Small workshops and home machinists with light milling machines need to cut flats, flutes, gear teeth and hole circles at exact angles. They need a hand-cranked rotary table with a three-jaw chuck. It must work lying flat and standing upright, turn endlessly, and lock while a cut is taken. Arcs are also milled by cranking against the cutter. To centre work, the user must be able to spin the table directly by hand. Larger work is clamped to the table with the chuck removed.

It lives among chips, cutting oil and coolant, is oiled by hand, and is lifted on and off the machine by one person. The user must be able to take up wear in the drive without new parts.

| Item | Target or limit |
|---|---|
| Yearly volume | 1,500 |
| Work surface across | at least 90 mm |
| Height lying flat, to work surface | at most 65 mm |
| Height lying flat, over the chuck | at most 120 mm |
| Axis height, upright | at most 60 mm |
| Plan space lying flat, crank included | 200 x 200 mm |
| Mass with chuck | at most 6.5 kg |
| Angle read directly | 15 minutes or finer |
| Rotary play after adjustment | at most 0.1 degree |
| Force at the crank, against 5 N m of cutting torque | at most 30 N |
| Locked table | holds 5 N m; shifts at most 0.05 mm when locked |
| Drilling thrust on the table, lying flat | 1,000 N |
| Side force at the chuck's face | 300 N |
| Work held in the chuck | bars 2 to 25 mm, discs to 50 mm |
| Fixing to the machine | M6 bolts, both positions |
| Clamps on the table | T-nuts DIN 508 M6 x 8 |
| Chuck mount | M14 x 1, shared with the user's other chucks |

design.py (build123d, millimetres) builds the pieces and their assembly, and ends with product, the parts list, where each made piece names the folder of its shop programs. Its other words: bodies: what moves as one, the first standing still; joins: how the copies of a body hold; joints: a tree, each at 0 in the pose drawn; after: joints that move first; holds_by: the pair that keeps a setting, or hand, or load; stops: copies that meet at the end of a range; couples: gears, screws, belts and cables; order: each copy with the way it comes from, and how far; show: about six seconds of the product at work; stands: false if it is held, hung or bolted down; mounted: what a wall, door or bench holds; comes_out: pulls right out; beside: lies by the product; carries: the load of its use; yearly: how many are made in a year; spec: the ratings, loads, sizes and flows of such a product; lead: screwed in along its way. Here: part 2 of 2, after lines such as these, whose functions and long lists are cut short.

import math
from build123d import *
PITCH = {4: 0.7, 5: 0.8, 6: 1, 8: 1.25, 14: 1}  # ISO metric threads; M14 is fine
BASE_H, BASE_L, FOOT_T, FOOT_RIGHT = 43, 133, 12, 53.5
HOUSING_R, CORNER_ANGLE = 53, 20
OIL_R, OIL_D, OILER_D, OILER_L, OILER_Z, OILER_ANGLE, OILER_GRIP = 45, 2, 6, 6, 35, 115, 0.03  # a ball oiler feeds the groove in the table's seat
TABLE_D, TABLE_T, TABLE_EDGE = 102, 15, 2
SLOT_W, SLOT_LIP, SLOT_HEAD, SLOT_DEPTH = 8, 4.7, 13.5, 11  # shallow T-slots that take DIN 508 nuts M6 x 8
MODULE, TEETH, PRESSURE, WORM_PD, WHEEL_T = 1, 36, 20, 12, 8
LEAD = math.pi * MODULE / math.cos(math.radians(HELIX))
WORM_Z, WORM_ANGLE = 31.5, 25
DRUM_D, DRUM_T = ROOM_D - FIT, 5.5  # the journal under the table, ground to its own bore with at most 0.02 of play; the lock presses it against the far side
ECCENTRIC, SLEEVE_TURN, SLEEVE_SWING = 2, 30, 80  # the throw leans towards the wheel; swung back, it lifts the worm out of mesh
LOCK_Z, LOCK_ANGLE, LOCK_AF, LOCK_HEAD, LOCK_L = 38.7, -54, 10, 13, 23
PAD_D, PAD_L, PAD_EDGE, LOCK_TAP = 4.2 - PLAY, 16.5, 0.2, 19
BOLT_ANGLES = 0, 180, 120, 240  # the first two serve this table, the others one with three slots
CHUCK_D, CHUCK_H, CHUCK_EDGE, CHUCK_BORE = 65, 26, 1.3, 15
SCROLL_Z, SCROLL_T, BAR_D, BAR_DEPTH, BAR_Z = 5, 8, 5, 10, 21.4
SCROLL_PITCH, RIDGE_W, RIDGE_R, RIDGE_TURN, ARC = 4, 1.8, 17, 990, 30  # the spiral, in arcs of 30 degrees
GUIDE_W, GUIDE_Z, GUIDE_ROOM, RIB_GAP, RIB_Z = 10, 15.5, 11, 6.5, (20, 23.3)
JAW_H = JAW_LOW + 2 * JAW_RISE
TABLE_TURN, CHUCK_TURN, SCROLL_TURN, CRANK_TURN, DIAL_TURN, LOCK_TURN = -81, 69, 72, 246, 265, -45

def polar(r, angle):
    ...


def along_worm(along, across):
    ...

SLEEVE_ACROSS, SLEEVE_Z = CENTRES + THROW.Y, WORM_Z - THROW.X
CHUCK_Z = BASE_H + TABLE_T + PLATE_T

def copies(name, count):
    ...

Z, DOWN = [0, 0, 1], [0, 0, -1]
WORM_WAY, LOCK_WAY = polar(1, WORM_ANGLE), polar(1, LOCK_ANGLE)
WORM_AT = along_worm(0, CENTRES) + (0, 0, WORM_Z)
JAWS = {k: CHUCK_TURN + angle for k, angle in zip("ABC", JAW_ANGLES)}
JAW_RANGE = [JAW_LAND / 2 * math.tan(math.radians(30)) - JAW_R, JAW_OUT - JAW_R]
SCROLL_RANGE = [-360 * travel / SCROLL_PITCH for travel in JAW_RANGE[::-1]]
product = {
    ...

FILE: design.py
    "joints": [
        {"name": "lock", "type": "screw", "on": "base", "moves": "lock", "at": [0, 0, LOCK_Z], "axis": LOCK_WAY, "pitch": PITCH[5], "range": [0, 360 * (HOUSING_R - DRUM_D / 2 - PAD_L) / PITCH[5]], "comes_out": True},
        # At 3 degrees the mesh is tight; at the stop the worm stands clear, and the table spins by hand
        {"name": "backlash", "type": "hinge", "on": "base", "moves": "sleeve", "at": along_worm(0, SLEEVE_ACROSS) + (0, 0, SLEEVE_Z), "axis": WORM_WAY, "range": [-SLEEVE_SWING, 3], "holds_by": ["Sleeve screw-1", "Sleeve-1"]},
        {"name": "crank", "type": "hinge", "on": "sleeve", "moves": "crank", "at": WORM_AT, "axis": WORM_WAY, "after": {"lock": 360}},
        {"name": "dial", "type": "hinge", "on": "crank", "moves": "dial", "at": WORM_AT, "axis": WORM_WAY, "holds_by": ["Dial screw-1", "Worm shaft-1"]},
        {"name": "table", "type": "hinge", "on": "base", "moves": "table", "at": [0, 0, BASE_H], "axis": Z, "after": {"lock": 360}, "holds_by": ["Lock pad-1", "Spindle-1"]},
        # Opening has no stop: the scroll turns on until the jaws come out, and takes them reversed with A and C swapped
        {"name": "scroll", "type": "hinge", "on": "table", "moves": "scroll", "at": [0, 0, CHUCK_Z + SCROLL_Z], "axis": Z, "range": SCROLL_RANGE},
        *[{"name": f"jaw {k}", "type": "slide", "on": "table", "moves": f"jaw {k}", "at": [0, 0, CHUCK_Z + RIB_Z[1]], "axis": polar(1, a), "range": JAW_RANGE, "comes_out": True} for k, a in JAWS.items()],
    ],
    "stops": [{"joint": "lock", "at": 0, "between": ["Lock screw-1", "Lock pad-1"]}, {"joint": "backlash", "at": -SLEEVE_SWING, "between": ["Sleeve-1", "Stop pin-1"]},
              {"joint": "scroll", "at": SCROLL_RANGE[1], "between": ["Jaw A-1", "Jaw B-1"]}],
    "couples": [
        {"follows": "table", "drive": "crank", "ratio": 1 / TEETH, "between": ["Worm wheel-1", "Worm shaft-1"]},
        *[{"follows": f"jaw {k}", "drive": "scroll", "ratio": -SCROLL_PITCH / 360, "between": [f"Jaw {k}-1", "Scroll-1"]} for k in JAWS],
    ],
    "order": [
        {"put": ["Base-1"]},
        {"put": ["Oiler-1"], "from": polar(1, OILER_ANGLE), "travel": 10},
        {"put": ["Stop pin-1"], "from": WORM_WAY, "travel": 12},
        {"put": ["Bore circlip-1"], "from": DOWN, "travel": 22},
        {"group": "table", "steps": [
            {"put": ["Table-1"]},
            {"put": ["Spindle-1"], "from": DOWN, "travel": 10},
            {"put": ["Worm wheel-1"], "from": DOWN, "travel": 35},
            {"put": copies("Wheel screw", 4), "from": DOWN, "travel": 50}]},
        {"put": ["@table"], "from": Z, "travel": 45},
        {"put": ["Disc spring-1"], "from": DOWN, "travel": 20},
        {"put": ["Disc spring-2"], "from": DOWN, "travel": 20},
        {"put": ["Bearing outer ring-1", "Bearing inner ring-1"], "from": DOWN, "travel": 20},
        {"put": ["Flange-1"], "from": DOWN, "travel": 10},
        {"put": ["Flange screw, thread lock-1"], "from": DOWN, "travel": 15},
        {"put": ["Worm shaft-1"], "from": WORM_WAY, "travel": 75, "lead": LEAD, "at": WORM_AT},
        {"put": ["Sleeve-1"], "from": WORM_WAY, "travel": 100},
        {"put": copies("Sleeve screw", 2), "from": polar(1, WORM_ANGLE + 90), "travel": 15},
        {"put": ["Thrust washer-1"], "from": WORM_WAY, "travel": 55},
        {"put": ["Dial-1"], "from": WORM_WAY, "travel": 55},
        {"put": ["Dial screw-1"], "from": polar(math.sin(math.radians(DIAL_TURN)), WORM_ANGLE + 90) - (0, 0, math.cos(math.radians(DIAL_TURN))), "travel": 12},  # tightened once the shaft nut has taken up the end play
        {"put": ["Handwheel-1"], "from": WORM_WAY, "travel": 35},
        {"put": ["Nut washer-1"], "from": WORM_WAY, "travel": 15},
        {"put": ["Shaft nut-1"], "from": WORM_WAY, "travel": 15},
        {"put": ["Hub screw-1"], "from": polar(math.sin(math.radians(CRANK_TURN)), WORM_ANGLE + 90) - (0, 0, math.cos(math.radians(CRANK_TURN))), "travel": 12},
        {"put": ["Peg-1", "Handle-1"], "from": WORM_WAY, "travel": 12},
        {"put": ["Lock pad-1"], "from": LOCK_WAY, "travel": 40},
        {"put": ["Lock screw-1"], "from": LOCK_WAY, "travel": 20},
        {"put": ["T-nut-1"], "from": polar(1, TABLE_TURN + BOLT_ANGLES[0]), "travel": 35},
        {"put": ["T-nut-2"], "from": polar(1, TABLE_TURN + BOLT_ANGLES[1]), "travel": 35},
        {"put": ["Back plate-1"], "from": Z, "travel": 10},
        {"put": copies("Plate screw", 2), "from": Z, "travel": 25},
        {"group": "chuck", "steps": [
            {"put": ["Chuck body-1"]},
            {"put": ["Nose screw-1"], "from": Z, "travel": 25},  # tightened through the open jaws, once the chuck is on its nose
            *[{"put": [f"Jaw {k}-1"], "from": polar(1, a), "travel": 35} for k, a in JAWS.items()],
            {"put": ["Scroll-1"], "from": DOWN, "travel": 20},
            {"put": ["Circlip-1"], "from": DOWN, "travel": 8}]},
        {"put": ["@chuck"], "from": Z, "travel": 15},
        {"put": copies("Tommy bar", 2), "from": Z, "travel": 10},
    ],
    "show": [
        {"move": {"scroll": -900}, "seconds": 1.5},
        {"move": {"lock": 360}, "seconds": 0.5},
        {"move": {"crank": 2160}, "seconds": 3, "steady": True},
        {"move": {"lock": 0}, "seconds": 0.5},
        {"move": {"scroll": 0}, "seconds": 1.5},
    ],
    "carries": [{"on": ["Back plate-1"], "newtons": 1000}],
    "stands": False,
    "mounted": ["Base-1"],
    "beside": copies("Tommy bar", 2),
    "spec": {
        "size": [None, None, CHUCK_Z + JAW_H],
        "grams": 5500,
        # The slots take DIN 508 size 8 nuts, but are smaller than DIN 650, whose depth would cut the table through
        "mates": [["Table-1", "T-slot 8", polar(TABLE_D / 2 - 5, TABLE_TURN + 90) + (0, 0, BASE_H + TABLE_T - SLOT_LIP), polar(1, TABLE_TURN + 90)], ["Back plate-1", "M14x1"]],
        "work": [{"drive": "crank", "by": "hand", "out": "table", "travel": 360 / TEETH, "newtons": 5000},
                 {"drive": "scroll", "by": "hand", "out": "jaw A", "travel": JAW_RANGE[1] - JAW_RANGE[0], "newtons": 500}],  # with the tommy bars
        "loads": [{"joint": "table", "newton_metres": 5}, {"on": "Chuck body-1", "newtons": 300, "way": [1, 0, 0], "at": [0, 0, CHUCK_Z + CHUCK_H]}],
    },
}
